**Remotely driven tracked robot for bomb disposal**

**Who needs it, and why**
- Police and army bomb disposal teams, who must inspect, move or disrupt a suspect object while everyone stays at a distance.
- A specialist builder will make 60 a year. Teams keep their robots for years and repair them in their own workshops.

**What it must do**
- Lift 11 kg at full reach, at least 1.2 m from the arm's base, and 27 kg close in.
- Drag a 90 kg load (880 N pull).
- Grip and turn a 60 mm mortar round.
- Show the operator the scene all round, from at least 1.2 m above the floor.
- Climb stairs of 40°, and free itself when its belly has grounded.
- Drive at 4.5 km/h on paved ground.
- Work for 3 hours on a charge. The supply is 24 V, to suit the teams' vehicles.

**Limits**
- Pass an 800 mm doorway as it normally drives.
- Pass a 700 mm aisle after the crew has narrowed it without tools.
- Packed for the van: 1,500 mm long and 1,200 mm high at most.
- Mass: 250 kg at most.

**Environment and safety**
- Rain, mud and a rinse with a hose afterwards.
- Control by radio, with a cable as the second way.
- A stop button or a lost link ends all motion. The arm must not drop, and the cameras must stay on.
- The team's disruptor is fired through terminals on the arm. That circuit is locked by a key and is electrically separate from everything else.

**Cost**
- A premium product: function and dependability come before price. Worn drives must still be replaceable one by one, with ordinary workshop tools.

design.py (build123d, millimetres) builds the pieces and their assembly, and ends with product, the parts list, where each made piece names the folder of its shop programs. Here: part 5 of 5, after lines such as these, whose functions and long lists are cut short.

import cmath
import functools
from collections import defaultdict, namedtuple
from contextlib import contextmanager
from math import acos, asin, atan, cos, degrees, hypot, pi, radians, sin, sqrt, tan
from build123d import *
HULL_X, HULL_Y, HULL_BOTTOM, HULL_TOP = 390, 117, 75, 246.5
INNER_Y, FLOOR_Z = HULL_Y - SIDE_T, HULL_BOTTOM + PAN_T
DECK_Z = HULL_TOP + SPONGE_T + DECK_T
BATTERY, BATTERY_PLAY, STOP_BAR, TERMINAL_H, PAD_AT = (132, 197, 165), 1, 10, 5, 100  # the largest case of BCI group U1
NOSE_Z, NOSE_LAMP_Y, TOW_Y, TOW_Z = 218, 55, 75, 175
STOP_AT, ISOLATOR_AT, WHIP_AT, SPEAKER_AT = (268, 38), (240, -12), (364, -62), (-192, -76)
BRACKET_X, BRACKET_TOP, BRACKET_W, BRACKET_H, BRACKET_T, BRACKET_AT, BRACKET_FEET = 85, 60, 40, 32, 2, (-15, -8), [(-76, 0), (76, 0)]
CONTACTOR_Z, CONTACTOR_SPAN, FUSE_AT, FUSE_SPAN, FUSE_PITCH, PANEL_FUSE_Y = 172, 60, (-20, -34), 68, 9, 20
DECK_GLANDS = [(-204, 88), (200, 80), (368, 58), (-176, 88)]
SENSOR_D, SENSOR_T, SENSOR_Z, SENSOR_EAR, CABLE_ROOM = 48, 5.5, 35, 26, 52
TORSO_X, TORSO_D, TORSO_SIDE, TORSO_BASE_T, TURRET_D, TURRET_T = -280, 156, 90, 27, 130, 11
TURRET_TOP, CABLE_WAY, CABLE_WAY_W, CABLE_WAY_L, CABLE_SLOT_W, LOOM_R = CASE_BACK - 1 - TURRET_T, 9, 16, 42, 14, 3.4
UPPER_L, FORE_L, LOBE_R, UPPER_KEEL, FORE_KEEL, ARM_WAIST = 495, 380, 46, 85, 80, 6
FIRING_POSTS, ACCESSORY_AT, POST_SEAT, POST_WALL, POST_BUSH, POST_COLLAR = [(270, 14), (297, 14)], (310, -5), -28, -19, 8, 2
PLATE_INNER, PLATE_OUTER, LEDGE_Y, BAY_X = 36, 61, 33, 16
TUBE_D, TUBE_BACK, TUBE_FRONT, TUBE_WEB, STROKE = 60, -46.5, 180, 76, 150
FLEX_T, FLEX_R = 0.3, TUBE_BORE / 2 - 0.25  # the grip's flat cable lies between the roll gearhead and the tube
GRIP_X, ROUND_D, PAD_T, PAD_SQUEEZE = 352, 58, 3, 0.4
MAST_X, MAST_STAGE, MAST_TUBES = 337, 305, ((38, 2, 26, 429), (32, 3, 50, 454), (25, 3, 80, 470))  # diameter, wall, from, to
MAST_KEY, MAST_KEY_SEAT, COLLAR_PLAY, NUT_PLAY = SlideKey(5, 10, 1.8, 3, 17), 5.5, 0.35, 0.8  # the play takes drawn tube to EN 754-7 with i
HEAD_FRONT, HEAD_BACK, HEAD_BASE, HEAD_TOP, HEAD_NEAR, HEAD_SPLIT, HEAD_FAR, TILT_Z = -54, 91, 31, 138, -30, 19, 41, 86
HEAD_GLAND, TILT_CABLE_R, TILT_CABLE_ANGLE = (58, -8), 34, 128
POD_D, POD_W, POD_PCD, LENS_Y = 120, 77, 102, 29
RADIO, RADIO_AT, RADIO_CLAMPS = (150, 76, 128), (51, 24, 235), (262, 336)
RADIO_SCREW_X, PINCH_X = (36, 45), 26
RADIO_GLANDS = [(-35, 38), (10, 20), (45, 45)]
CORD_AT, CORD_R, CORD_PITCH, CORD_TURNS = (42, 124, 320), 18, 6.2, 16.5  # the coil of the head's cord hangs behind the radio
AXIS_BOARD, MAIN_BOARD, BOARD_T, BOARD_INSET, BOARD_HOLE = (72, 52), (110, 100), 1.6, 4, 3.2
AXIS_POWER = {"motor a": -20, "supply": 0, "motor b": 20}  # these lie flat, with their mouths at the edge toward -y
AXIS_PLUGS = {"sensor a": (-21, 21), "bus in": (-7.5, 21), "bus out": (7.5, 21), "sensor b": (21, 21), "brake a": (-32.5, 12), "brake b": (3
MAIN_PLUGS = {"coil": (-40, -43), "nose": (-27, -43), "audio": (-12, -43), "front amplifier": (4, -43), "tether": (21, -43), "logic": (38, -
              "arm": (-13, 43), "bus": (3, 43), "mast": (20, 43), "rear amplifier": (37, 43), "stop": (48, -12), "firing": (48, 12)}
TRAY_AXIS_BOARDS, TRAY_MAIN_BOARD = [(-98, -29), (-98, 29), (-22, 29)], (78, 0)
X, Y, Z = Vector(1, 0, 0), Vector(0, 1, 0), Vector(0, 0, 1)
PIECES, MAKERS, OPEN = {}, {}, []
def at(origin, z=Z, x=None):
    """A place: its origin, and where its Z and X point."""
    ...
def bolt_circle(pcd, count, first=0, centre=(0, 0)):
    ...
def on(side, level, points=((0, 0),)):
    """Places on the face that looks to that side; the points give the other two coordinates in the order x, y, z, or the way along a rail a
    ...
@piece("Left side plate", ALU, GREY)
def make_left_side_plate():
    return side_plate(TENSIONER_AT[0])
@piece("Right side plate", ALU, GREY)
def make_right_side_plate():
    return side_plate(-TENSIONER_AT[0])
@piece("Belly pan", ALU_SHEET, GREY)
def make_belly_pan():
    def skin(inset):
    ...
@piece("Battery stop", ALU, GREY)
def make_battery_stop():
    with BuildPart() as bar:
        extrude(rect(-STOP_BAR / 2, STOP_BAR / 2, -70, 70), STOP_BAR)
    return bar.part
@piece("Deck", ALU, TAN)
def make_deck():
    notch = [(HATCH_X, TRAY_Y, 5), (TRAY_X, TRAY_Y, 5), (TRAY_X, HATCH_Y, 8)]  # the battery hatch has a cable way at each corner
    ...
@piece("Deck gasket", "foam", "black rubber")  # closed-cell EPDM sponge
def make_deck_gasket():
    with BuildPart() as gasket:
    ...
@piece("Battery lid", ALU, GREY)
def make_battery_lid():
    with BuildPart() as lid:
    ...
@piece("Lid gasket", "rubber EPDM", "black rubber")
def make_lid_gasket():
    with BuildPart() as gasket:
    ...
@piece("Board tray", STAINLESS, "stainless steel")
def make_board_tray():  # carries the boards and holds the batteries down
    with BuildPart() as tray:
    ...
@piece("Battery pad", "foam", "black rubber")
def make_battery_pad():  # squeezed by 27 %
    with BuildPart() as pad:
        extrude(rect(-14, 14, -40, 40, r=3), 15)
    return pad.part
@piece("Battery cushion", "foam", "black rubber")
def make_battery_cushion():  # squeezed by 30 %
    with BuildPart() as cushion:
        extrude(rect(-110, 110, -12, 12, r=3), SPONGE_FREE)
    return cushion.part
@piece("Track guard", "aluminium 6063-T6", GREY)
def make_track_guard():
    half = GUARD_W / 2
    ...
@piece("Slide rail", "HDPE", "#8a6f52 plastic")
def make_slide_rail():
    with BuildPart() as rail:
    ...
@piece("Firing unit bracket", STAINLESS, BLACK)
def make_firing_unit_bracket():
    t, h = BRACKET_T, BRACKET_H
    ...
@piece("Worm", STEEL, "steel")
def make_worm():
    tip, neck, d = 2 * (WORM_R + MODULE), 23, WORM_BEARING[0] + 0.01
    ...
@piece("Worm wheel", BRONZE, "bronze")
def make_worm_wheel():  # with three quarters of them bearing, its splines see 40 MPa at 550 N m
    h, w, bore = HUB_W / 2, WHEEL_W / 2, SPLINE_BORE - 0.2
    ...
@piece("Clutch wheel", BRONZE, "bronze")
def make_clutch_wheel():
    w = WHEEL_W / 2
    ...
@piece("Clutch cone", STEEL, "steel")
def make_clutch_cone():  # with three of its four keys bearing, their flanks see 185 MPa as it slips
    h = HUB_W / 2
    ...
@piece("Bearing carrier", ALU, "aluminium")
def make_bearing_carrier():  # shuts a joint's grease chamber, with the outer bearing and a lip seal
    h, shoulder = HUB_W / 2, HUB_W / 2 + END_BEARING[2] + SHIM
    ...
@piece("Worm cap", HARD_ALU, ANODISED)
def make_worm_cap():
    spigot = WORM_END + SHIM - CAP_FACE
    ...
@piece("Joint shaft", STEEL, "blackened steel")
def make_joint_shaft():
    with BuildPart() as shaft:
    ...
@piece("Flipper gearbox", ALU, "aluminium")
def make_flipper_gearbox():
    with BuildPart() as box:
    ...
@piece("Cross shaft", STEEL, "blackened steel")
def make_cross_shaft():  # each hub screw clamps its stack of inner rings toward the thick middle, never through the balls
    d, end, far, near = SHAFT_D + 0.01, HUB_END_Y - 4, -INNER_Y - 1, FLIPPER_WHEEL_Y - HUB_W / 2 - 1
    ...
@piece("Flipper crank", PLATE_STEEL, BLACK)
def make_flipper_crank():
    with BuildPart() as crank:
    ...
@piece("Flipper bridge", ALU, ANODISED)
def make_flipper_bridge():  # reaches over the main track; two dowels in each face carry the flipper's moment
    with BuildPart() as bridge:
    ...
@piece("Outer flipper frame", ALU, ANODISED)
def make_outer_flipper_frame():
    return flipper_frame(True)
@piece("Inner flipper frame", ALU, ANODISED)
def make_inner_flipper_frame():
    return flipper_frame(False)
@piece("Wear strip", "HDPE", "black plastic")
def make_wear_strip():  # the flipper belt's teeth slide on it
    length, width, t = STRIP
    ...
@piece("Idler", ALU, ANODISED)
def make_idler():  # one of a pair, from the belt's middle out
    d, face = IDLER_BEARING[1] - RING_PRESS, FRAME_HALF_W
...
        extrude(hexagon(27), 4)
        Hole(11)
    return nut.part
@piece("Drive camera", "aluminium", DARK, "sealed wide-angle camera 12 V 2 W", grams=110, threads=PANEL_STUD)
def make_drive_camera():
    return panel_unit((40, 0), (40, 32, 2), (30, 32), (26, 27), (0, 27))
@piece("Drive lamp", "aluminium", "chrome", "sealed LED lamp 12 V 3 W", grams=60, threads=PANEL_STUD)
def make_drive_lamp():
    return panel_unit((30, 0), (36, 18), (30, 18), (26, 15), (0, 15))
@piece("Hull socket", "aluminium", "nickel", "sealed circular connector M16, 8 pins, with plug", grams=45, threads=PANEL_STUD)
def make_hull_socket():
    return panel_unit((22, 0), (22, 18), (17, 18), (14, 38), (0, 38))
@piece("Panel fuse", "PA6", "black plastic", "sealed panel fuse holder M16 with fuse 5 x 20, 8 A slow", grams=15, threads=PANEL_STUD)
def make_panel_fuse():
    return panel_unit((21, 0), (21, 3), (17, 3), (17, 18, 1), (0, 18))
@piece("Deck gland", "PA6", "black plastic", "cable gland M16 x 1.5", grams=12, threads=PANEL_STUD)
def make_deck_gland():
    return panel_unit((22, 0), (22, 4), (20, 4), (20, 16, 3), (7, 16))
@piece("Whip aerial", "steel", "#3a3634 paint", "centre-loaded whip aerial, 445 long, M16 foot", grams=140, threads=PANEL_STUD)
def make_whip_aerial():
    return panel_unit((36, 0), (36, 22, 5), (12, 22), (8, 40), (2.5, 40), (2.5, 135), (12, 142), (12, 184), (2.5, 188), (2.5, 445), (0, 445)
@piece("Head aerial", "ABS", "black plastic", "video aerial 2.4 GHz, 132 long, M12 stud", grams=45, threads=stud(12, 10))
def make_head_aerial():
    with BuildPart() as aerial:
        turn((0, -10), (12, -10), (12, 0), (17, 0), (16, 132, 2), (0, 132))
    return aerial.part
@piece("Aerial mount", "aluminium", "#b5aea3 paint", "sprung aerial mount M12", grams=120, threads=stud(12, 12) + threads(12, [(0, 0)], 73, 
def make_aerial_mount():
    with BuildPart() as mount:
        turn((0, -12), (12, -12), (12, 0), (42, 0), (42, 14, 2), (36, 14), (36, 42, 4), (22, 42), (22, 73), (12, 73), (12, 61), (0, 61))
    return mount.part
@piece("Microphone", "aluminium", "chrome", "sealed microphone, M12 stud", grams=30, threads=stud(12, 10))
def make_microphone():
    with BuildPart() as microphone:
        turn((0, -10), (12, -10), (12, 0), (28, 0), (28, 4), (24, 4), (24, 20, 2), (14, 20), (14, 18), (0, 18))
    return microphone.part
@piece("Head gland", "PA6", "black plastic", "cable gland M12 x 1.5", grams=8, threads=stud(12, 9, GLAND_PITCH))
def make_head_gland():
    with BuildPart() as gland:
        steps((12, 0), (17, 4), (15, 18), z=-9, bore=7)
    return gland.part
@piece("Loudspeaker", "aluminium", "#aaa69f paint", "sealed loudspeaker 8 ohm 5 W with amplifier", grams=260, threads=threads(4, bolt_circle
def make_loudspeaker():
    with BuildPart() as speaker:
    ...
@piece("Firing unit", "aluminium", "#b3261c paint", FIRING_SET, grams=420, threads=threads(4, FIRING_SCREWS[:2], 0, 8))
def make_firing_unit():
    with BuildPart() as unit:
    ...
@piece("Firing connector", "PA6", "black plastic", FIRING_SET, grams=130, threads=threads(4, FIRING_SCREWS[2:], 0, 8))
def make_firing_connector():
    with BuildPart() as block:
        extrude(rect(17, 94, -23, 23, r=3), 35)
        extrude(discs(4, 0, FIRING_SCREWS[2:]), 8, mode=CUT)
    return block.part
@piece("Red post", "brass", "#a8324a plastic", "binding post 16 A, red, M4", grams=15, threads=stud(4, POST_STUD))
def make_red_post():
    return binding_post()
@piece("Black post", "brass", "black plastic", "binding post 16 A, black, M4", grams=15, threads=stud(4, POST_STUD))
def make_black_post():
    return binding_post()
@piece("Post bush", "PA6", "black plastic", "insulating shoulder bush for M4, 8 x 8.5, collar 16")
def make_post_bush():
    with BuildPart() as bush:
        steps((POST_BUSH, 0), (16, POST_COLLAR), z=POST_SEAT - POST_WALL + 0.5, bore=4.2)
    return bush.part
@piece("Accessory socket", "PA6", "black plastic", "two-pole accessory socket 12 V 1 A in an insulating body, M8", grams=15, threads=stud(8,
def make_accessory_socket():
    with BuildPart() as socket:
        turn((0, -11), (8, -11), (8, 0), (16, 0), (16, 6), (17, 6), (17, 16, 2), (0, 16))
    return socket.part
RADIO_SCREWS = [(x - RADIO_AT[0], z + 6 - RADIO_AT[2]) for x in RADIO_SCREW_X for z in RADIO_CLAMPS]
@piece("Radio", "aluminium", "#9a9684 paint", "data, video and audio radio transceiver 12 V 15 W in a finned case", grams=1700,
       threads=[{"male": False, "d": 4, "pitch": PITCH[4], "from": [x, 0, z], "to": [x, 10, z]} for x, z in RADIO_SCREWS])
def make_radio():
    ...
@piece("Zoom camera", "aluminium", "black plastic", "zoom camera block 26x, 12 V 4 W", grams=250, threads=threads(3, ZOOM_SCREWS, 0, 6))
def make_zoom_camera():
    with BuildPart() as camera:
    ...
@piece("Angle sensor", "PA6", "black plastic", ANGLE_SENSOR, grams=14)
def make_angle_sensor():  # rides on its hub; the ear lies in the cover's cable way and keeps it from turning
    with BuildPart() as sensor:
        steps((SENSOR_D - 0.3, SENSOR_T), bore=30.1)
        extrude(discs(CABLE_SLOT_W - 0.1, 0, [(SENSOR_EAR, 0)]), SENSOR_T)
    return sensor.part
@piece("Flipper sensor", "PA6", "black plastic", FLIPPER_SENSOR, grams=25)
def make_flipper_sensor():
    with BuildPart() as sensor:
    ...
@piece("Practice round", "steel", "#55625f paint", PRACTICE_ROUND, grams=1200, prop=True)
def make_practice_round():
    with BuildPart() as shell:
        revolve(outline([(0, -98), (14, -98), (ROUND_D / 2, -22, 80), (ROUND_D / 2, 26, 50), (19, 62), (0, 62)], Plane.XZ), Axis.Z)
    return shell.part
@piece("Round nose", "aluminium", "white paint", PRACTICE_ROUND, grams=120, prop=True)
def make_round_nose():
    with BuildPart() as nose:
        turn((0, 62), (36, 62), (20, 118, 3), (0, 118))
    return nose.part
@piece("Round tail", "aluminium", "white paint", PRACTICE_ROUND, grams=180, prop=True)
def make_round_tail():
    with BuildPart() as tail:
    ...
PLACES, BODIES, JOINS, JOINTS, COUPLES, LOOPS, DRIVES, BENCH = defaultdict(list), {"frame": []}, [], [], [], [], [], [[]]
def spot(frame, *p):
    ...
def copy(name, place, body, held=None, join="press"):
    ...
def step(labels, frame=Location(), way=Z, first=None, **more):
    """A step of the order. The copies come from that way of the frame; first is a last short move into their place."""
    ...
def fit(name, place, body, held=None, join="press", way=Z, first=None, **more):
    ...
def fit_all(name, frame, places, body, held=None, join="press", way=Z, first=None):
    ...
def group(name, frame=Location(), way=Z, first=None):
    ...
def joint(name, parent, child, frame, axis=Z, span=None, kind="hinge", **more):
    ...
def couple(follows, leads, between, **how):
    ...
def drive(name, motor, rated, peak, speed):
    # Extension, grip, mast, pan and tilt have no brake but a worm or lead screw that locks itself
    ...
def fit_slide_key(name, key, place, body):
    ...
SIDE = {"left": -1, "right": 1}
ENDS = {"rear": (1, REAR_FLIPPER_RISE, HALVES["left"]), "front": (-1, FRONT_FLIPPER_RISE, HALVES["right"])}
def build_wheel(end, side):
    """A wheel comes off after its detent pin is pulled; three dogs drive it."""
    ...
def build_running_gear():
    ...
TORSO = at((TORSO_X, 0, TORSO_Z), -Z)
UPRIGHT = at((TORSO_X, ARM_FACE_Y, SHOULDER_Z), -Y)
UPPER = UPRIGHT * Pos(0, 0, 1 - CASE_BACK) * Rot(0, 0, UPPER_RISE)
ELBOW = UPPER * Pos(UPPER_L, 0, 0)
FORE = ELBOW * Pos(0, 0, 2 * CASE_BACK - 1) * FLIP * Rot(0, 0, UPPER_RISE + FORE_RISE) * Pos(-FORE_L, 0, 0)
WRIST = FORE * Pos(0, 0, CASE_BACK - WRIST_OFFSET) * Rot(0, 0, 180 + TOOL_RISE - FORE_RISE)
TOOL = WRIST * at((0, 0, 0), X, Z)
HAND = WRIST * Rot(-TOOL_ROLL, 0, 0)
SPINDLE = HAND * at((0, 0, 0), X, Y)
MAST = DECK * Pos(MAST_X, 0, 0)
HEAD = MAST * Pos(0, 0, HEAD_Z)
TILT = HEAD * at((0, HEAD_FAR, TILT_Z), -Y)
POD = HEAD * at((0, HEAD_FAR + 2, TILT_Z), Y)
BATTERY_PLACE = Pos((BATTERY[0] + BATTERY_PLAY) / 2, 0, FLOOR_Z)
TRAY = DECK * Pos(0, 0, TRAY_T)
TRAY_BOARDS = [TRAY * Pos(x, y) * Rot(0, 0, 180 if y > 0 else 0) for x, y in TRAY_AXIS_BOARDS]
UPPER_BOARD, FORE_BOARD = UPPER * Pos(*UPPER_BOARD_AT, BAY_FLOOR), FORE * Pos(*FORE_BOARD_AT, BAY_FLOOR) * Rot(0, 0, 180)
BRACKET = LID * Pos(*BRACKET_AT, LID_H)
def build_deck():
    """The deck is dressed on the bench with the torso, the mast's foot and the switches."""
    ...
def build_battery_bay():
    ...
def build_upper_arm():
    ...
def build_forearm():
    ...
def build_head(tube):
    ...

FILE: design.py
def build_mast(motor):
    """Two stages rise together, 610 mm in all; a key in each collar runs in the keyway of the tube inside it, under a wiper. Down, the nuts stand on each other."""
    inner, lower, hollow, upper = [copy(n, MAST, b) for n, b in (("Mast screw", "mast screw"), ("Lower mast nut", "mast stage"), ("Hollow mast screw", "hollow screw"), ("Upper mast nut", "mast top"))]
    step([inner, lower, hollow, upper])
    JOINS.append([inner, motor[1], "press"])
    for name, body, bore, z in (("Lower glide ring", "mast stage", MAST_BORES[0], 43), ("Upper glide ring", "mast top", MAST_BORES[1], 73)):  # they follow the tube's bore, whatever its size
        glide = ring(name, f"split PTFE glide ring on an NBR spring ring, for bore {bore}", bore - 2 * GLIDE_RING[0], bore, GLIDE_RING[1], "rubber NBR", "black rubber")
        fit(glide, MAST * Pos(0, 0, z), body, in_place="opened")
    tube = fit("Inner mast tube", MAST, "mast top", upper, "glue")
    fit("Middle mast tube", MAST, "mast stage", lower, "glue")
    outer = fit("Outer mast tube", MAST, "frame")
    radii = [t[0] / 2 for t in MAST_TUBES]
    for way in (X, Y):
        fit(screw("Set", 5, 6), MAST * at(way * (radii[0] + 6) + Z * 60, way), "frame")
    for z in RADIO_CLAMPS:
        fit("Radio clamp", MAST * Pos(0, 0, z), "frame", outer, "clamp")
        fit(screw("Cap", 4, 25), MAST * at((PINCH_X, -2, z + 6), -Y), "frame", first=Z * 28, way=X)
    for k, (name, body, below) in enumerate((("Mast", "frame", 9), ("Stage", "mast stage", 4))):
        with group(f"{name.lower()} collar"):
            fit(f"{name} collar", MAST, body)
            fit(f"{name} wiper", MAST * Pos(0, 0, mast_wiper_groove(k)[1]), body, in_place="opened")  # folded into its groove
        fit(screw("Set", 5, 6), MAST * at((0, radii[k] + 6, MAST_TUBES[k][3] - below), Y), body)
        face, z = mast_key_place(k)
        fit_slide_key("Mast key", MAST_KEY, MAST * at((face, 0, z), X), body)
    fit("Radio", MAST * Pos(*RADIO_AT), "frame", way=Y)
    fit_all(screw("Cap", 4, 20), MAST * Pos(*RADIO_AT), on("-Y", -12, RADIO_SCREWS), "frame", first=Z * 24, way=X)
    joint("mast lift", "frame", "mast stage", MAST, span=(0, MAST_STAGE), kind="slide")
    joint("mast screw", "frame", "mast screw", MAST)
    joint("hollow screw", "mast stage", "hollow screw", MAST * Pos(0, 0, 60))
    joint("mast second stage", "mast stage", "mast top", MAST, span=(0, MAST_STAGE), kind="slide")
    couple("mast screw", "mast lift", (inner, lower), ratio=-180, unit=True)
    couple("hollow screw", "mast screw", (hollow, inner), ratio=1, unit=True)
    couple("mast second stage", "hollow screw", (upper, hollow), ratio=-1 / 180, unit=True)
    drive("mast lift", motor, 300, 600, 12.5)
    build_head(tube)


def build_robot():
    build_running_gear()
    lift = build_deck()
    build_battery_bay()
    build_upper_arm()
    build_forearm()
    build_mast(lift)
    wheels = [build_wheel(end, side) for end in ENDS for side in SIDE]
    held = HAND * Pos(GRIP_X, 0, 0) * Rot(0, 16, 0)
    step([copy(name, held, "hand") for name in ("Practice round", "Round nose", "Round tail")], held, -Z)  # nose first, behind the hooks
    return wheels


# ======================================================================== cables

def cable(d, *legs, finish="black rubber", ease=6):
    """A cable along legs of (body, frame, corner, corner, ...); it begins to bend that many diameters before each corner."""
    points, through = [(body, spot(frame, *p)) for body, frame, *corner in legs for p in corner], []
    for k, ((first, a), (second, b)) in enumerate(zip(points, points[1:])):
        way, bends = (b - a).normalized(), (k > 0, k < len(points) - 2)
        room = min(ease * d, (b - a).length / max(sum(bends), 1))
        ends = [[first, a + way * room * bends[0], way], [second, b - way * room * bends[1], way]]
        through += ends if (ends[1][1] - ends[0][1]).length > 1 else ends[1:]
    return {"d": d, "finish": finish, "through": through}


def strand(number, *legs):
    """The legs of one of the six cables that lie round the middle of the arm's loom."""
    points, laid = [(body, spot(frame, *p)) for body, frame, *corner in legs for p in corner], []
    ways = [(b - a).normalized() for (_, a), (_, b) in zip(points, points[1:])]
    out = ways[0].cross(Z).normalized().rotate(Axis((0, 0, 0), ways[0]), 60 * number) * LOOM_R
    for (body, p), before, after in zip(points, ways[:1] + ways, ways + ways[-1:]):
        shift = out - before * out.dot(before + after) / before.dot(before + after)
        out = shift - after * shift.dot(after)
        laid.append((body, Location(), tuple(p + shift)))
    return laid


def hull(*points):
    return "frame", Location(), *points


def notch(end, y, z=270):
    """From under the lid, through a corner of the hatch, into the nose (-1) or the tail (1)."""
    return hull((end * 122, y, z), (end * 152, y, 237))


def back(leg):
    return *leg[:2], *leg[:1:-1]


def plug(board, name, body="frame", z=9):
    """Out of an axis board's plug: flat over the edge from a power plug, upward from a signal plug."""
    if name in AXIS_POWER:
        return body, board, *[(AXIS_POWER[name], -AXIS_BOARD[1] / 2 - out, z) for out in (0, 17)]
    return body, board, *[(*AXIS_PLUGS[name], z + up) for up in (0, 10)]


def main_plug(name):
    x, y = MAIN_PLUGS[name]
    return "frame", TRAY * Pos(*TRAY_MAIN_BOARD), (x, y, 9), (x, y - 22, 9) if name == "logic" else (x, y, 19.5)


def fuse_way(number, side=-1):
    return "frame", TRAY * Pos(*FUSE_AT), *[(FUSE_PITCH * (number - 2.5), side * y, 8) for y in (20, 32)]


def hull_cables():
    flippers, torso, head = [functools.partial(plug, board) for board in TRAY_BOARDS]
    _, (firing_x, firing_y), (mast_x, mast_y), (motor_x, motor_y) = DECK_GLANDS
    post, lug, isolator = spot(BATTERY_PLACE).X + TERMINALS[0][0], FLOOR_Z + BATTERY[2] + TERMINAL_H + 1.5, (*ISOLATOR_AT, 220)
    red = [(7, hull((post - 50, -86, 257), (75, -95, 258)), notch(1, -95, 262), hull((195, -66, 237), (222, -34, 237), isolator)),  # main fuse to isolator
           (7, hull(isolator, (228, -42, 238), (190, -87, 237)), back(notch(1, -87, 272)), hull((0, -95, 278)), notch(-1, -95), hull((-175, -95, 237), (-228, -50, 236), (-329, -8, 178))),  # isolator to contactor
           (7, hull((-329, -6, 164), (-300, -20, 188), (-290, -76, 195))),  # contactor to front amplifier
           (7, hull((-329, 8, 178), (-228, 40, 236), (-180, 72, 235)), back(notch(-1, 95)), notch(1, 95), hull((222, 96, 236), (250, 92, 225))),  # contactor to rear amplifier
           (7, hull((-329, 2, 184), (-228, -30, 236), (-175, -87, 237)), back(notch(-1, -87)), hull((-52, -87, 274), (-46, -54, 272))),  # contactor to fuse block
           *[(3, hull(isolator, (300, s * 28, 205), (355, s * 26, 212), (HULL_X - 14, s * PANEL_FUSE_Y, NOSE_Z - 4))) for s in (-1, 1)],  # isolator to the panel fuses
           (3, main_plug("logic"), hull((152, -72, 237), (222, -48, 237), (350, -30, 226), (HULL_X - 14, -PANEL_FUSE_Y, NOSE_Z + 4))),
           (3, hull((HULL_X - 14, PANEL_FUSE_Y, NOSE_Z + 4), (360, PANEL_FUSE_Y + 6, NOSE_Z), (358, 48, NOSE_Z - 8), (HULL_X - 14, NOSE_LAMP_Y - 4, NOSE_Z - 4)))]  # charging socket
    black = [(7, hull((post - 6, 78, lug), (6 - post, 78, lug))),  # between the batteries
             (7, hull((-post - 6, -80, lug), (-137, -87, lug), (-146, -87, 234), (-222, -88, 234), (-250, -88, 222))),  # return of the front amplifier
             (7, hull((5 - post, -82, lug), (-60, -94, 250), (124, -92, 252), (140, -90, 251), (144, -82, 232), (148, -70, 205), (150, 60, 205), (152, 64, 236), (230, 66, 236), (262, 76, 222))),  # return of the rear amplifier
             (7, hull((6 - post, -77, lug), (-30, -80, lug), (6, -84, 268), (6, -54, 272))),  # return of the fuse block
             (3, hull((9, -50, 266), (18, -52, 266), (20, -64, 270), (100, -66, 270)), back(main_plug("logic"))),  # return of the main board
             (5, fuse_way(0), hull((-60, -79, 264), (-90, -82, 266)), back(flippers("supply"))),
             (4, fuse_way(1, 1), hull((-58, 4, 279), (-60, 80, 279), (-90, 84, 272)), back(torso("supply"))),
             (4, fuse_way(2, 1), hull((17, -1, 270), (19, 80, 266), (-14, 84, 266)), back(head("supply"))),
             (3, main_plug("coil"), hull((20, -75, 279)), notch(-1, -75, 277), hull((-228, -40, 237), (-345, -8, 190))),
             (3, main_plug("stop"), hull((140, 0, 278), (140, 66, 268), (146, 66, 237), (230, 50, 236), (STOP_AT[0] - 10, STOP_AT[1], 222))),
             (4, main_plug("front amplifier"), hull((60, -80, 279)), notch(-1, -80, 277), hull((-250, -81, 232))),  # bus and brake
             (4, main_plug("rear amplifier"), notch(1, 88, 277), hull((222, 90, 236), (250, 84, 231))),
             (9, hull((-250, -88, 195), (-232, -92, 160), (-185, -90, 135))),  # right traction motor, brake and encoder
             (9, hull((250, 88, 195), (232, 92, 160), (185, 90, 135))),  # left traction motor, brake and encoder
             (5, flippers("motor a"), hull((-146, -72, 244), (-150, -66, 214), (-174, -66, 206))),  # front flipper motor, brake and sensor
             (5, flippers("motor b"), hull((-55, -73, 279), (90, -73, 274)), notch(1, -73), hull((156, -70, 216), (165, -70, 212))),  # rear flipper motor, brake and sensor
             *[(2, flippers(f"{lead} {c}"), hull((x, -60, 279)), back(flippers(f"motor {c}"))[:3]) for c, x in (("a", -128), ("b", -70)) for lead in ("brake", "sensor")],  # these cores join them
             *[(3, hull((e * 205, e * -55, 190), (e * 218, e * -40, 178), (e * 247, e * -44, 172))) for e in (-1, 1)],  # leads of the flipper sensors
             (5, torso("motor b"), hull((-146, 80, 244), (-156, motor_y, 232), (motor_x, motor_y, 231), (motor_x, motor_y, 298), (-140, motor_y + 2, 298), (-142, -30, 300), (-162, -30, 306))),  # torso motor
             (2, torso("brake b"), hull((-128, 60, 279), (-132, 76, 256))),  # its brake's cores join it
             (3, torso("sensor b"), hull((-140, 15, 278), (-140, 63, 268), (-146, 63, 237), (-230, 20, 234), (TORSO_X + 17, 0, 232), (TORSO_X + 17, 0, 270))),
             (4, torso("motor a"), hull((-60, 78, 272), (90, 74, 272)), notch(1, 74), hull((225, 20, 235), (MAST_X - 17, 0, 185))),  # mast motor and encoder
             (2, torso("sensor a"), hull((-70, 60, 279)), back(torso("motor a"))[:3]),
             (3, main_plug("bus"), hull((60, 10, 279)), back(head("bus in"))),  # bus and 12 V, from board to board
             (3, head("bus out"), back(torso("bus in"))),
             (3, torso("bus out"), back(flippers("bus in"))),
             (4, main_plug("nose"), hull((30, -66, 279)), notch(-1, -66, 277), hull((-228, -22, 236), (-350, 0, NOSE_Z), (14 - HULL_X, 0, NOSE_Z))),  # drive camera and lamps
             *[(3, hull((14 - HULL_X, s * 4, NOSE_Z), (-355, s * 10, NOSE_Z), (-355, s * NOSE_LAMP_Y, NOSE_Z), (14 - HULL_X, s * NOSE_LAMP_Y, NOSE_Z))) for s in (-1, 1)],
             (3, main_plug("audio"), hull((45, -71, 279)), notch(-1, -71, 277), hull((*SPEAKER_AT, 232), (*SPEAKER_AT, DECK_Z))),
             (4, main_plug("tether"), notch(1, -66, 277), hull((222, -40, 238), (320, -40, 225), (HULL_X - 14, -NOSE_LAMP_Y, NOSE_Z))),
             (3, hull((340, 76, 200), (350, 62, 202), (HULL_X - 14, NOSE_LAMP_Y + 3, NOSE_Z - 5))),  # return of the charging socket
             (4, main_plug("firing"), hull((142, 30, 278), (140, firing_y, 268), (146, firing_y, 238), (firing_x, firing_y, 226), (firing_x, firing_y, 305), (150, 0, 325), (79, -8, 335))),  # the firing unit's supply and command
             (6, main_plug("mast"), notch(1, 67, 277), hull((230, 60, 236), (mast_x, mast_y, 215), (mast_x, mast_y, 300), (350, 32, 380), (350, 40, DECK_Z + RADIO_AT[2]))),  # to the radio, and on to the head
             *[(3, head(f"motor {c}"), hull((x, 88, 277), (80, 66, 279)), back(main_plug("mast"))[:3]) for c, x in (("a", 14), ("b", -26))],  # pan and tilt join the mast's cable
             *[(2, head(f"sensor {c}"), hull((x, 60, 279)), back(head(f"motor {c}"))[:3]) for c, x in (("a", 4), ("b", -48))],  # as do their encoders
             (3, hull((*WHIP_AT, 242), (*WHIP_AT, 228), (368, 20, 228), (mast_x, mast_y - 3, 236))),  # and the whip's lead
             (5, hull((HULL_X + 38, -NOSE_LAMP_Y, NOSE_Z), (480, -NOSE_LAMP_Y, NOSE_Z), (560, -60, 2.5), (629, -79, 2.5), (623, -136, 2.5), (749, -131, 2.5), (856, -90, 2.5), (1159, -71, 2.5), (1225, -183, 2.5)))]  # tether
    return [cable(*c, finish="red rubber") for c in red] + [cable(*c, ease=4) for c in black]


def through_joint(frame, case, out, way, side):
    """From a link's bay, along the slot in its cover, into the hollow shaft. way and side say where the slot lies."""
    y, z = side * abs(CABLE_SLOT[1]), (SENSOR_Z + SENSOR_T + CABLE_ROOM) / 2
    return (case, frame, (way * 82, side * 15, 28), (way * 50, y, z), (way * 22, y, z), (way * -2.5, side * -2, z), (way * -2.5, side * -2, 10)), (out, frame, (0, 0, -36))


def arm_loom(upper, lower, top):
    """Six loose cables, which twist along the whole of each hollow shaft. Their contacts are pushed into the plugs once they are drawn in."""
    (gland_x, gland_y), (shoulder, flange) = DECK_GLANDS[0], through_joint(UPPER, "upper arm", "turret", 1, -1)
    rise = (hull((-226, 0, 236), (TORSO_X, 0, 215), (TORSO_X, 0, 255)), ("turret", TORSO, (0, 0, 20), (0, 3, 0), (0, 3, -40.3), (0, -38, -40.3)), ("turret", UPRIGHT, (0, 0, -25)), flange, back(shoulder),
            ("upper arm", UPPER, (190, -14, 28)))
    reach = (("upper arm", UPPER, (305, -14, 28)), *through_joint(ELBOW, "upper arm", "forearm", -1, -1), ("forearm", FORE, (FORE_L, 0, 16), (322, 0, 16)))
    first, whole = [[strand(n, *legs) for n in range(6)] for legs in (rise, rise + reach)]

    def feed(number, y):
        return fuse_way(number), hull((FUSE_AT[0] + FUSE_PITCH * (number - 2.5), y, 260)), notch(-1, y, 262), hull((-205, y + 80, 237))
    split = ("forearm", FORE, (305, -3, 28))
    runs_ = [*[(3, *feed(3, y), *first[n], ("upper arm", UPPER, (x, -73, 24)), back(upper("supply"))) for n, y, x in ((1, -86, 244), (2, -89, 251))],  # two cores of 2.5 mm2
             (4, *feed(4, -93), *whole[0], ("forearm", FORE, (310, 8, 18), (276, 58, 18)), back(lower("supply"))),  # 2 x 1 mm2
             (3, *feed(5, -97), *whole[4], ("forearm", FORE, (308, 4, 22), (268, 54, 22)), back(top("supply"))),  # 2 x 0.5 mm2
             (4, main_plug("arm"), hull((45, 68, 279)), notch(-1, 68, 277), hull((-205, 8, 237)), *first[3], back(upper("bus in"))),  # bus, 12 V and video
             (4, upper("bus out"), *whole[3][len(first[3]):], ("forearm", FORE, (314, 0, 16), (312, 4, -8)), back(lower("bus in"))),
             (4, ("frame", BRACKET, (-96, 0, BRACKET_H + 22), (-125, 0, BRACKET_H + 22)), hull((-180, 30, 342), (gland_x, gland_y, 338), (gland_x, gland_y, 232), (gland_x, 10, 237)), *whole[5], split),  # screened firing pair
             *[(1.5, split, ("forearm", FORE, (x, POST_WALL + 4, 28), (x, POST_WALL + POST_COLLAR + 0.8, z + 4))) for x, z in FIRING_POSTS]]  # its cores, to the posts' lugs
    return [cable(*c, ease=3.2) for c in runs_]


def arm_cables():
    wrist = through_joint(FORE, "forearm", "wrist", 1, 1)
    upper, lower, top = [functools.partial(plug, board, body=body, z=z) for board, body, z in ((UPPER_BOARD, "upper arm", 9), (FORE_BOARD, "forearm", 9), (FORE_BOARD, "forearm", 28))]
    ends, gather = (("a", UPPER, 1), ("b", ELBOW, -1)), ("forearm", FORE, (222, 14, 16))
    runs_ = [*[(4, upper(f"motor {c}"), ("upper arm", frame, (way * 227, -72, 10), (way * 227, -50, 10), (way * 210, -50, 8))) for c, frame, way in ends],
             *[(2, upper(f"brake {c}"), ("upper arm", frame, (way * 220, -40, 4), (way * 210, -42, 6))) for c, frame, way in ends],
             *[(2, upper(f"sensor {c}"), ("upper arm", frame, (way * 205, -9, 0), (way * 70, -16, 14), (way * 54, -20, 32), (way * 40, -20, 38), (way * 25, -19, 38))) for c, frame, way in ends],
             (4, lower("motor b"), ("forearm", FORE, (226, 58, -8), (210, 52, 0))),
             (2, lower("brake b"), ("forearm", FORE, (224, 8, -7), (222, 42, -4), (210, 42, 0))),
             (2, lower("sensor b"), ("forearm", FORE, (240, 0, -7), (215, 10, -5), (70, 16, 14), (54, 20, 32), (40, 20, 38), (25, 19, 38))),
             (3, lower("bus out"), ("forearm", FORE, (256, -16, -7), (256, -16, 12), (262, -2, 16)), back(top("bus in"))),
             (2, top("accessory"), ("forearm", FORE, (311, -3, 12), (310, -8, -5), (ACCESSORY_AT[0], POST_SEAT + 11, ACCESSORY_AT[1]))),
             *[(2, top(name), gather) for name in ("sensor b", "brake a", "bus out")],  # the cores of the wrist's cable
             *[(2, start, ("forearm", FORE, (x, 56, 16)), gather) for start, x in ((top("motor a"), 284), (top("motor b"), 248), (lower("motor a"), 296))],
             (2, lower("sensor a"), ("forearm", FORE, (270, 20, -7), (227, 22, -7)), gather),
             (6, gather, *wrist, ("wrist", WRIST, (0, -5, 40), (0, 44, 40), (BAY_X + 2, 44, 40))),  # to the extension motor, and on from there
             (3, ("wrist", WRIST, (BAY_X, 46, 36), (22, 48, 25), (60, 61.5, 25), (104, 61.5, 30), (104, 74, 30), (108, 78, 30))),  # arm camera
             (4, ("wrist", WRIST, (10, 46, 36), (14, 46, 14), (60, 40, 0), (40, 30, -27), (-25, 16, -34), (-50, 0, -36)), ("slide", WRIST, (-50, 0, -19.5))),  # slack loop to the roll motor's driver
             (FLEX_T, ("slide", TOOL, (0, -20.5, -46), (0, -20.8, -34), (0, -FLEX_R, -30), (0, -FLEX_R, TUBE_WEB - 3), (0, -23.2, TUBE_WEB - 1), (0, -23.2, SLIP_RING_Z))),  # polyimide flat cable, 5 wide, past the gearhead to the slip ring
             (2, ("hand", SPINDLE, (0, 14, SPINDLE_BACK - 0.5), (0, 14, SPINDLE_BACK + 6))),  # from the slip ring to the grip motor
             (2, ("forearm", FORE, *[(x, y, z) for (x, z), ys in zip(FIRING_POSTS, ((-56, -76), (-76, -56))) for y in ys]))]  # shunt of the firing posts
    return arm_loom(upper, lower, top) + [cable(*c, ease=3.2) for c in runs_]


def coiled_cord():
    """From the radio to the head. Its slack lets the lowered head pan; as the mast rises, the coil lifts off and stretches."""
    (x, y, z), (a, b, lid) = CORD_AT, spot(Pos(*RADIO_AT), *RADIO_GLANDS[0], RADIO[2] + 18)
    quarters, over = bolt_circle(2 * sqrt(2) * CORD_R, 4, 225, (y, z)), lid + 22
    coil = [(x + CORD_PITCH * k / 4, *quarters[k % 4]) for k in range(round(4 * CORD_TURNS))]
    return cable(6, ("frame", MAST, (a, b, lid), (a, b, over), (*coil[0][:2], over), *coil, (*coil[-1][:2], over)), ("head", HEAD, (*HEAD_GLAND, -42), (*HEAD_GLAND, 20)), ease=3.5)

def head_cables():
    return [coiled_cord(),
            cable(3, ("head", HEAD, (*HEAD_GLAND, 20), (*HEAD_GLAND, 34))),  # pan motor and encoder
            cable(3, ("head", HEAD, (66, -8, 55), (66, -6, 80))),  # tilt motor and encoder
            *[cable(1.5, ("head", HEAD, (60 + s, -10, 53), (50 + s, -14, 80 + s), (12, -16, TILT_Z + s), (12, -20, TILT_Z + s))) for s in (-2, 2)],  # microphone
            cable(2, ("head", HEAD, (54, -10, 53), (52, -14, 124), (-3, -3, 124), (-3, -3, 127))),  # aerial
            cable(3, ("head", HEAD, (72, -10, 53), (62, -10, TILT_Z), (0, -10, TILT_Z)), ("camera", TILT, (*TILT_CABLE, 51), (*TILT_CABLE, -16)),
                  ("camera", POD, (30, -27, 12), (47, -20, 18), (48, 0, LENS_Y), (38, 0, LENS_Y))),  # camera: it swings like a crank round the tilt motor
            *[cable(1.5, ("camera", POD, (38, -4, z), (49, -10, z), (44, -29, z), (20, -38, z), (-22, -38, z))) for z in (LENS_Y - 2, LENS_Y + 2)]]  # its lamp


# Supply rails
#   24 V battery  two 12.8 V 35 Ah lithium iron phosphate blocks in series, 125 A fuse on the plus terminal, isolator; 16 mm2. It feeds the contactor and, by an 8 A panel fuse,
#                 the main board's 6.3 A one. The charging socket has the other panel fuse.
#   24 V motors   behind the contactor, whose coil current passes the stop button and the main board's watchdog; 16 mm2 to the two amplifiers (45 A rated, 70 A peak each) and to the fuse block.
#                 Each axis board has a fuse, a cable and an XT60 plug (30 A) of its own: flippers and upper arm 25 A, lower forearm board and torso 10 A, the others 5 A.
#   12 V 3 A      two converters on the main board, ahead of the contactor, with chokes of 3.8 A: one gives 2.2 A to radio, mast camera, loudspeaker and controller,
#                 the other 2.4 A to the bus, drive camera, lamps and accessory socket.
#   5 V           a regulator on each board: controller, RS-485 bus, potentiometers and encoders. The bus's 12 V keeps them on through a stop.
# Drivers and inputs (an axis board has two bridges of 15 A peak on XT30 plugs, two sensor inputs and two brake plugs)
#   traction motors and encoders: the amplifiers, 9 mm cables; their brakes: the main board, which feeds them from the contactor's coil line, by the amplifiers' bus cables
#   flipper motors, brakes and potentiometers: tray board 1;  torso motor, brake and potentiometer, mast motor and encoder: tray board 2
#   pan and tilt motors and encoders: tray board 3, by the mast's cable and the coiled cord
#   shoulder and elbow motors, brakes and potentiometers: the upper arm's board
#   wrist pitch motor, brake and potentiometer, grip motor and encoder (by the slip ring): lower forearm board
#   extension motor and encoder, roll brake and arm camera (by the wrist's cable), accessory socket: upper forearm board
#   roll motor and encoder: the motor's own driver, which is on the bus and takes its 24 V from that board's second bridge
#   stop button, contactor, lamps, cameras, audio, radio, tether and the firing unit's supply and command: a plug each on the main board
#   firing posts: the firing unit's isolated output, behind its arming key, by a screened pair that meets no board and no metal of the robot
# Each board's LED is for service, with the cover off.
def cables():
    return hull_cables() + arm_cables() + head_cables()


def copies(name):
    return [place * MAKERS[name]() for place in PLACES[name]]


if __name__ == "__main__":
    WHEELS = build_robot()
    assembly = Compound(children=[
        *copies("Belly pan"),  # Belly pan
        *copies("Battery stop"),  # Battery stop
        *copies("Left side plate"),  # Left side plate
        *copies("Right side plate"),  # Right side plate
        *copies("Contactor"),  # Contactor
        *copies("Button screw M5x12"),  # Button screw M5x12
        *copies("Tow eye"),  # Tow eye
        *copies("Tow nut"),  # Tow nut
        *copies("Drive camera"),  # Drive camera
        *copies("Panel nut"),  # Panel nut
        *copies("Drive lamp"),  # Drive lamp
        *copies("Hull socket"),  # Hull socket
        *copies("Panel fuse"),  # Panel fuse
        *copies("Battery cushion"),  # Battery cushion
        *copies("Traction amplifier"),  # Traction amplifier
        *copies("Countersunk screw M5x20"),  # Countersunk screw M5x20
        *copies("Traction motor"),  # Traction motor
        *copies("Traction motor shaft"),  # Traction motor shaft
        *copies("Motor gasket"),  # Motor gasket
        *copies("Motor plate"),  # Motor plate
        *copies("Button screw M6x20"),  # Button screw M6x20
        *copies("Washer M8"),  # Washer M8
        *copies("Bolt M8x20"),  # Bolt M8x20
        *copies("Track guard"),  # Track guard
        *copies("Button screw M5x6"),  # Button screw M5x6
        *copies("Slide rail"),  # Slide rail
        *copies("Cap screw M4x16"),  # Cap screw M4x16
        *copies("Cap screw M6x16"),  # Cap screw M6x16
        *copies("Button screw M6x12"),  # Button screw M6x12
        *copies("Tensioner slide"),  # Tensioner slide
        *copies("Tensioner nut"),  # Tensioner nut
        *copies("Tensioner stub"),  # Tensioner stub
        *copies("Idler bearing outer"),  # Idler bearing outer
        *copies("Idler bearing inner"),  # Idler bearing inner
        *copies("Idler"),  # Idler
        *copies("Spacer 20x28x18"),  # Spacer 20x28x18
        *copies("Flipper gearbox"),  # Flipper gearbox
        *copies("Gearbox seal"),  # Gearbox seal
        *copies("Flipper sensor"),  # Flipper sensor
        *copies("Flipper sensor hub"),  # Flipper sensor hub
        *copies("Cap screw M3x8"),  # Cap screw M3x8
        *copies("Worm bearing outer"),  # Worm bearing outer
        *copies("Worm bearing inner"),  # Worm bearing inner
        *copies("Clutch cone"),  # Clutch cone
        *copies("Clutch wheel"),  # Clutch wheel
        *copies("Disc spring"),  # Disc spring
        *copies("Worm"),  # Worm
        *copies("Shim 28x40"),  # Shim 28x40
        *copies("Worm cap"),  # Worm cap
        *copies("Flipper motor"),  # Flipper motor
        *copies("Flipper motor shaft"),  # Flipper motor shaft
        *copies("Cap screw M5x50"),  # Cap screw M5x50
        *copies("Dowel 6x24"),  # Dowel 6x24
        *copies("Cap screw M8x20"),  # Cap screw M8x20
        *copies("Cross shaft"),  # Cross shaft
        *copies("Shim 35x45"),  # Shim 35x45
        *copies("Key 28"),  # Key 28
        *copies("Spacer 35x44x3"),  # Spacer 35x44x3
        *copies("Axle bearing outer"),  # Axle bearing outer
        *copies("Axle bearing inner"),  # Axle bearing inner
        *copies("Key 32"),  # Key 32
        *copies("Flipper crank"),  # Flipper crank
        *copies("Spacer 35x40x3"),  # Spacer 35x40x3
        *copies("Tensioner cap"),  # Tensioner cap
        *copies("Bolt M10x60"),  # Bolt M10x60
        *copies("Track hub"),  # Track hub
        *copies("Hub bearing outer"),  # Hub bearing outer
        *copies("Hub bearing inner"),  # Hub bearing inner
        *copies("Spacer 30x38x47"),  # Spacer 30x38x47
        *copies("Hub sprocket"),  # Hub sprocket
        *copies("Motor sprocket"),  # Motor sprocket
        *copies("Chain"),  # Chain
        *copies("Inner pulley"),  # Inner pulley
        *copies("Cap screw M6x30"),  # Cap screw M6x30
        *copies("Hub washer"),  # Hub washer
        *copies("Cap screw M12x25"),  # Cap screw M12x25
        *copies("Sprocket washer"),  # Sprocket washer
        *copies("Hub spacer"),  # Hub spacer
        *copies("Main belt"),  # Main belt
        *copies("Flipper bridge"),  # Flipper bridge
        *copies("Dowel 8x20"),  # Dowel 8x20
        *copies("Inner flipper frame"),  # Inner flipper frame
        *copies("Wear strip"),  # Wear strip
        *copies("Button screw M4x8"),  # Button screw M4x8
        *copies("Idler axle"),  # Idler axle
        *copies("Spacer 20x28x3"),  # Spacer 20x28x3
        *copies("Idler cap"),  # Idler cap
        *copies("Countersunk screw M8x16"),  # Countersunk screw M8x16
        *copies("Flipper belt"),  # Flipper belt
        *copies("Outer flipper frame"),  # Outer flipper frame
        *copies("Cap screw M8x100"),  # Cap screw M8x100
        *copies("Deck gasket"),  # Deck gasket
        *copies("Gasket stop 6"),  # Gasket stop 6
        *copies("Torso housing"),  # Torso housing
        *copies("Joint seal"),  # Joint seal
        *copies("Joint bearing outer"),  # Joint bearing outer
        *copies("Joint bearing inner"),  # Joint bearing inner
        *copies("Turret"),  # Turret
        *copies("Cable seal"),  # Cable seal
        *copies("Shoulder upright"),  # Shoulder upright
        *copies("Countersunk screw M8x30"),  # Countersunk screw M8x30
        *copies("Worm wheel"),  # Worm wheel
        *copies("Worm sleeve"),  # Worm sleeve
        *copies("Torso motor"),  # Torso motor
        *copies("Torso motor shaft"),  # Torso motor shaft
        *copies("Cap screw M5x70"),  # Cap screw M5x70
        *copies("End bearing outer"),  # End bearing outer
        *copies("End bearing inner"),  # End bearing inner
        *copies("Circlip 32"),  # Circlip 32
        *copies("Shim 42x52"),  # Shim 42x52
        *copies("Bearing carrier"),  # Bearing carrier
        *copies("Carrier seal"),  # Carrier seal
        *copies("Angle sensor"),  # Angle sensor
        *copies("Angle sensor hub"),  # Angle sensor hub
        *copies("Torso base"),  # Torso base
        *copies("Deck"),  # Deck
        *copies("Cap screw M8x50"),  # Cap screw M8x50
        *copies("Loudspeaker"),  # Loudspeaker
        *copies("Cap screw M4x12"),  # Cap screw M4x12
        *copies("Mast foot"),  # Mast foot
        *copies("Mast seal"),  # Mast seal
        *copies("Mast motor"),  # Mast motor
        *copies("Mast motor shaft"),  # Mast motor shaft
        *copies("Cap screw M3x25"),  # Cap screw M3x25
        *copies("Stop button"),  # Stop button
        *copies("Switch nut"),  # Switch nut
        *copies("Isolator"),  # Isolator
        *copies("Deck gland"),  # Deck gland
        *copies("Whip aerial"),  # Whip aerial
        *copies("Battery"),  # Battery
        *copies("Main fuse"),  # Main fuse
        *copies("Battery lug"),  # Battery lug
        *copies("Board tray"),  # Board tray
        *copies("Battery pad"),  # Battery pad
        *copies("Cap screw M4x8"),  # Cap screw M4x8
        *copies("Board spacer 4"),  # Board spacer 4
        *copies("Axis board"),  # Axis board
        *copies("Cap screw M3x10"),  # Cap screw M3x10
        *copies("Main board"),  # Main board
        *copies("Fuse block"),  # Fuse block
        *copies("Lid gasket"),  # Lid gasket
        *copies("Gasket stop 4"),  # Gasket stop 4
        *copies("Firing unit bracket"),  # Firing unit bracket
        *copies("Firing unit"),  # Firing unit
        *copies("Firing connector"),  # Firing connector
        *copies("Battery lid"),  # Battery lid
        *copies("Button screw M4x12"),  # Button screw M4x12
        *copies("Lock nut"),  # Lock nut
        *copies("Vent"),  # Vent
        *copies("Cap screw M4x30"),  # Cap screw M4x30
        *copies("Upper arm"),  # Upper arm
        *copies("Joint shaft"),  # Joint shaft
        *copies("Dowel 8x16"),  # Dowel 8x16
        *copies("Shoulder motor"),  # Shoulder motor
        *copies("Shoulder motor shaft"),  # Shoulder motor shaft
        *copies("Countersunk screw M5x12"),  # Countersunk screw M5x12
        *copies("Elbow motor"),  # Elbow motor
        *copies("Elbow motor shaft"),  # Elbow motor shaft
        *copies("Upper arm cover"),  # Upper arm cover
        *copies("Cap screw M4x20"),  # Cap screw M4x20
        *copies("Cap screw M8x35"),  # Cap screw M8x35
        *copies("Forearm"),  # Forearm
        *copies("Wrist motor"),  # Wrist motor
        *copies("Wrist motor shaft"),  # Wrist motor shaft
        *copies("Board spacer 18"),  # Board spacer 18
        *copies("Cap screw M3x30"),  # Cap screw M3x30
        *copies("Post bush"),  # Post bush
        *copies("Red post"),  # Red post
        *copies("Post washer"),  # Post washer
        *copies("Post lug"),  # Post lug
        *copies("Black post"),  # Black post
        *copies("Accessory socket"),  # Accessory socket
        *copies("Wrist plate"),  # Wrist plate
        *copies("Button screw M8x20"),  # Button screw M8x20
        *copies("Extension tube"),  # Extension tube
        *copies("Roll motor"),  # Roll motor
        *copies("Roll motor shaft"),  # Roll motor shaft
        *copies("Extension yoke"),  # Extension yoke
        *copies("Set screw M4x5"),  # Set screw M4x5
        *copies("Lead screw"),  # Lead screw
        *copies("Screw block"),  # Screw block
        *copies("Lead bearing outer"),  # Lead bearing outer
        *copies("Lead bearing inner"),  # Lead bearing inner
        *copies("Extension motor"),  # Extension motor
        *copies("Extension motor shaft"),  # Extension motor shaft
        *copies("Button screw M3x8"),  # Button screw M3x8
        *copies("Bearing keeper"),  # Bearing keeper
        *copies("Extension gear"),  # Extension gear
        *copies("Gear washer"),  # Gear washer
        *copies("Wrist nose"),  # Wrist nose
        *copies("Tube wiper"),  # Tube wiper
        *copies("Guide bush"),  # Guide bush
        *copies("Cap screw M6x20"),  # Cap screw M6x20
        *copies("Extension key"),  # Extension key

        *copies("Button screw M4x10"),  # Button screw M4x10
        *copies("Palm"),  # Palm
        *copies("Grip motor"),  # Grip motor
        *copies("Grip motor shaft"),  # Grip motor shaft
        *copies("Grip bearing outer"),  # Grip bearing outer
        *copies("Grip bearing inner"),  # Grip bearing inner
        *copies("Grip worm"),  # Grip worm
        *copies("Grip wheel"),  # Grip wheel
        *copies("Shim 19x26"),  # Shim 19x26
        *copies("Palm cap"),  # Palm cap
        *copies("Link shaft"),  # Link shaft
        *copies("Idle link"),  # Idle link
        *copies("Dowel 8x32"),  # Dowel 8x32
        *copies("Finger"),  # Finger
        *copies("Finger pad"),  # Finger pad
        *copies("Finger pin"),  # Finger pin
        *copies("Link sleeve"),  # Link sleeve
        *copies("Drive link"),  # Drive link
        *copies("Link washer"),  # Link washer
        *copies("Button screw M5x10"),  # Button screw M5x10
        *copies("Pin clip"),  # Pin clip
        *copies("Roll spindle"),  # Roll spindle
        *copies("Countersunk screw M4x16"),  # Countersunk screw M4x16
        *copies("Roll bearing outer"),  # Roll bearing outer
        *copies("Roll bearing inner"),  # Roll bearing inner
        *copies("Roll spacer"),  # Roll spacer
        *copies("Circlip 40"),  # Circlip 40
        *copies("Slip ring"),  # Slip ring
        *copies("Slip ring rotor"),  # Slip ring rotor
        *copies("Wrist cover"),  # Wrist cover
        *copies("Pod insert"),  # Pod insert
        *copies("Wrist hood"),  # Wrist hood
        *copies("Arm camera"),  # Arm camera
        *copies("Set screw M4x6"),  # Set screw M4x6
        *copies("Forearm cover"),  # Forearm cover
        *copies("Mast screw"),  # Mast screw
        *copies("Lower mast nut"),  # Lower mast nut
        *copies("Hollow mast screw"),  # Hollow mast screw
        *copies("Upper mast nut"),  # Upper mast nut
        *copies("Lower glide ring"),  # Lower glide ring
        *copies("Upper glide ring"),  # Upper glide ring
        *copies("Inner mast tube"),  # Inner mast tube
        *copies("Middle mast tube"),  # Middle mast tube
        *copies("Outer mast tube"),  # Outer mast tube
        *copies("Set screw M5x6"),  # Set screw M5x6
        *copies("Radio clamp"),  # Radio clamp
        *copies("Cap screw M4x25"),  # Cap screw M4x25
        *copies("Mast collar"),  # Mast collar
        *copies("Mast wiper"),  # Mast wiper
        *copies("Mast key"),  # Mast key
        *copies("Stage collar"),  # Stage collar
        *copies("Stage wiper"),  # Stage wiper
        *copies("Radio"),  # Radio
        *copies("Pan base"),  # Pan base
        *copies("Head bearing outer"),  # Head bearing outer
        *copies("Head bearing inner"),  # Head bearing inner
        *copies("Pan spigot"),  # Pan spigot
        *copies("Circlip 20"),  # Circlip 20
        *copies("Small motor"),  # Small motor
        *copies("Small motor shaft"),  # Small motor shaft
        *copies("Cap screw M4x35"),  # Cap screw M4x35
        *copies("Head plate"),  # Head plate
        *copies("Head gland"),  # Head gland
        *copies("Tilt seal"),  # Tilt seal
        *copies("Camera pod"),  # Camera pod
        *copies("Pod window"),  # Pod window
        *copies("Pod lamp"),  # Pod lamp
        *copies("Tilt hub"),  # Tilt hub
        *copies("Pod ring"),  # Pod ring
        *copies("Tilt grommet"),  # Tilt grommet
        *copies("Zoom camera"),  # Zoom camera
        *copies("Countersunk screw M3x10"),  # Countersunk screw M3x10
        *copies("Head housing"),  # Head housing
        *copies("Microphone"),  # Microphone
        *copies("Aerial mount"),  # Aerial mount
        *copies("Head aerial"),  # Head aerial
        *copies("Wheel adapter"),  # Wheel adapter
        *copies("Cap screw M8x25"),  # Cap screw M8x25
        *copies("Dowel 10x24"),  # Dowel 10x24
        *copies("Rim"),  # Rim
        *copies("Tyre valve"),  # Tyre valve
        *copies("Tyre"),  # Tyre
        *copies("Bead ring"),  # Bead ring
        *copies("Wheel pin"),  # Wheel pin
        *copies("Practice round"),  # Practice round
        *copies("Round nose"),  # Round nose
        *copies("Round tail"),  # Round tail
    ])

    product = {
        "name": "Tracked bomb disposal robot",
        "yearly": 60,
        "pieces": PIECES,
        "bodies": BODIES,
        "joins": JOINS,
        "joints": JOINTS,
        "couples": COUPLES,
        "loops": LOOPS,
        "drives": DRIVES,
        "tools": [{"on": "Palm-1", "at": spot(HAND, GRIP_X, 0, 0), "payload_kg": 11}],
        "rolls": {"along": [-1, 0, 0], "wheels": WHEELS},
        "cables": cables(),
        "order": BENCH[0],
        "spec": {"grams": 207000, "size": [1320, 735, None], "volts": 24, "run_hours": 3,  # the hours are an estimate: 896 Wh, or 717 when aged, at 220 W in the mean
                 "loads": [{"on": "Palm-1", "newtons": 265, "way": [0, 0, -1], "at": spot(HAND, GRIP_X, 0, 0)},  # 27 kg, close in
                           {"on": "Tow eye-1", "newtons": 880, "way": [-1, 0, 0]}]},  # it drags 90 kg
        "show": [
            {"move": {"roll": 350, "front flippers": 50, "rear flippers": 35, "mast lift": 305, "pan": 40}, "seconds": 1.5},
            {"move": {"shoulder": 100, "elbow": 75, "wrist pitch": -25, "torso": 30, "pan": 15, "tilt": -25}, "seconds": 1.5},
            {"move": {"shoulder": 149, "elbow": 105, "wrist pitch": -20, "extension": 150, "wrist roll": 40, "front flippers": 0, "rear flippers": 0}, "seconds": 1.5},
            {"move": {"grip": 45}, "seconds": 0.6},
            {"move": {"grip": 0}, "seconds": 0.6},
            {"move": {"shoulder": 70, "elbow": 70, "wrist pitch": 0, "extension": 0, "wrist roll": 0, "torso": -20, "pan": -15, "tilt": 0, "roll": 0}, "seconds": 1.8},
        ],
    }
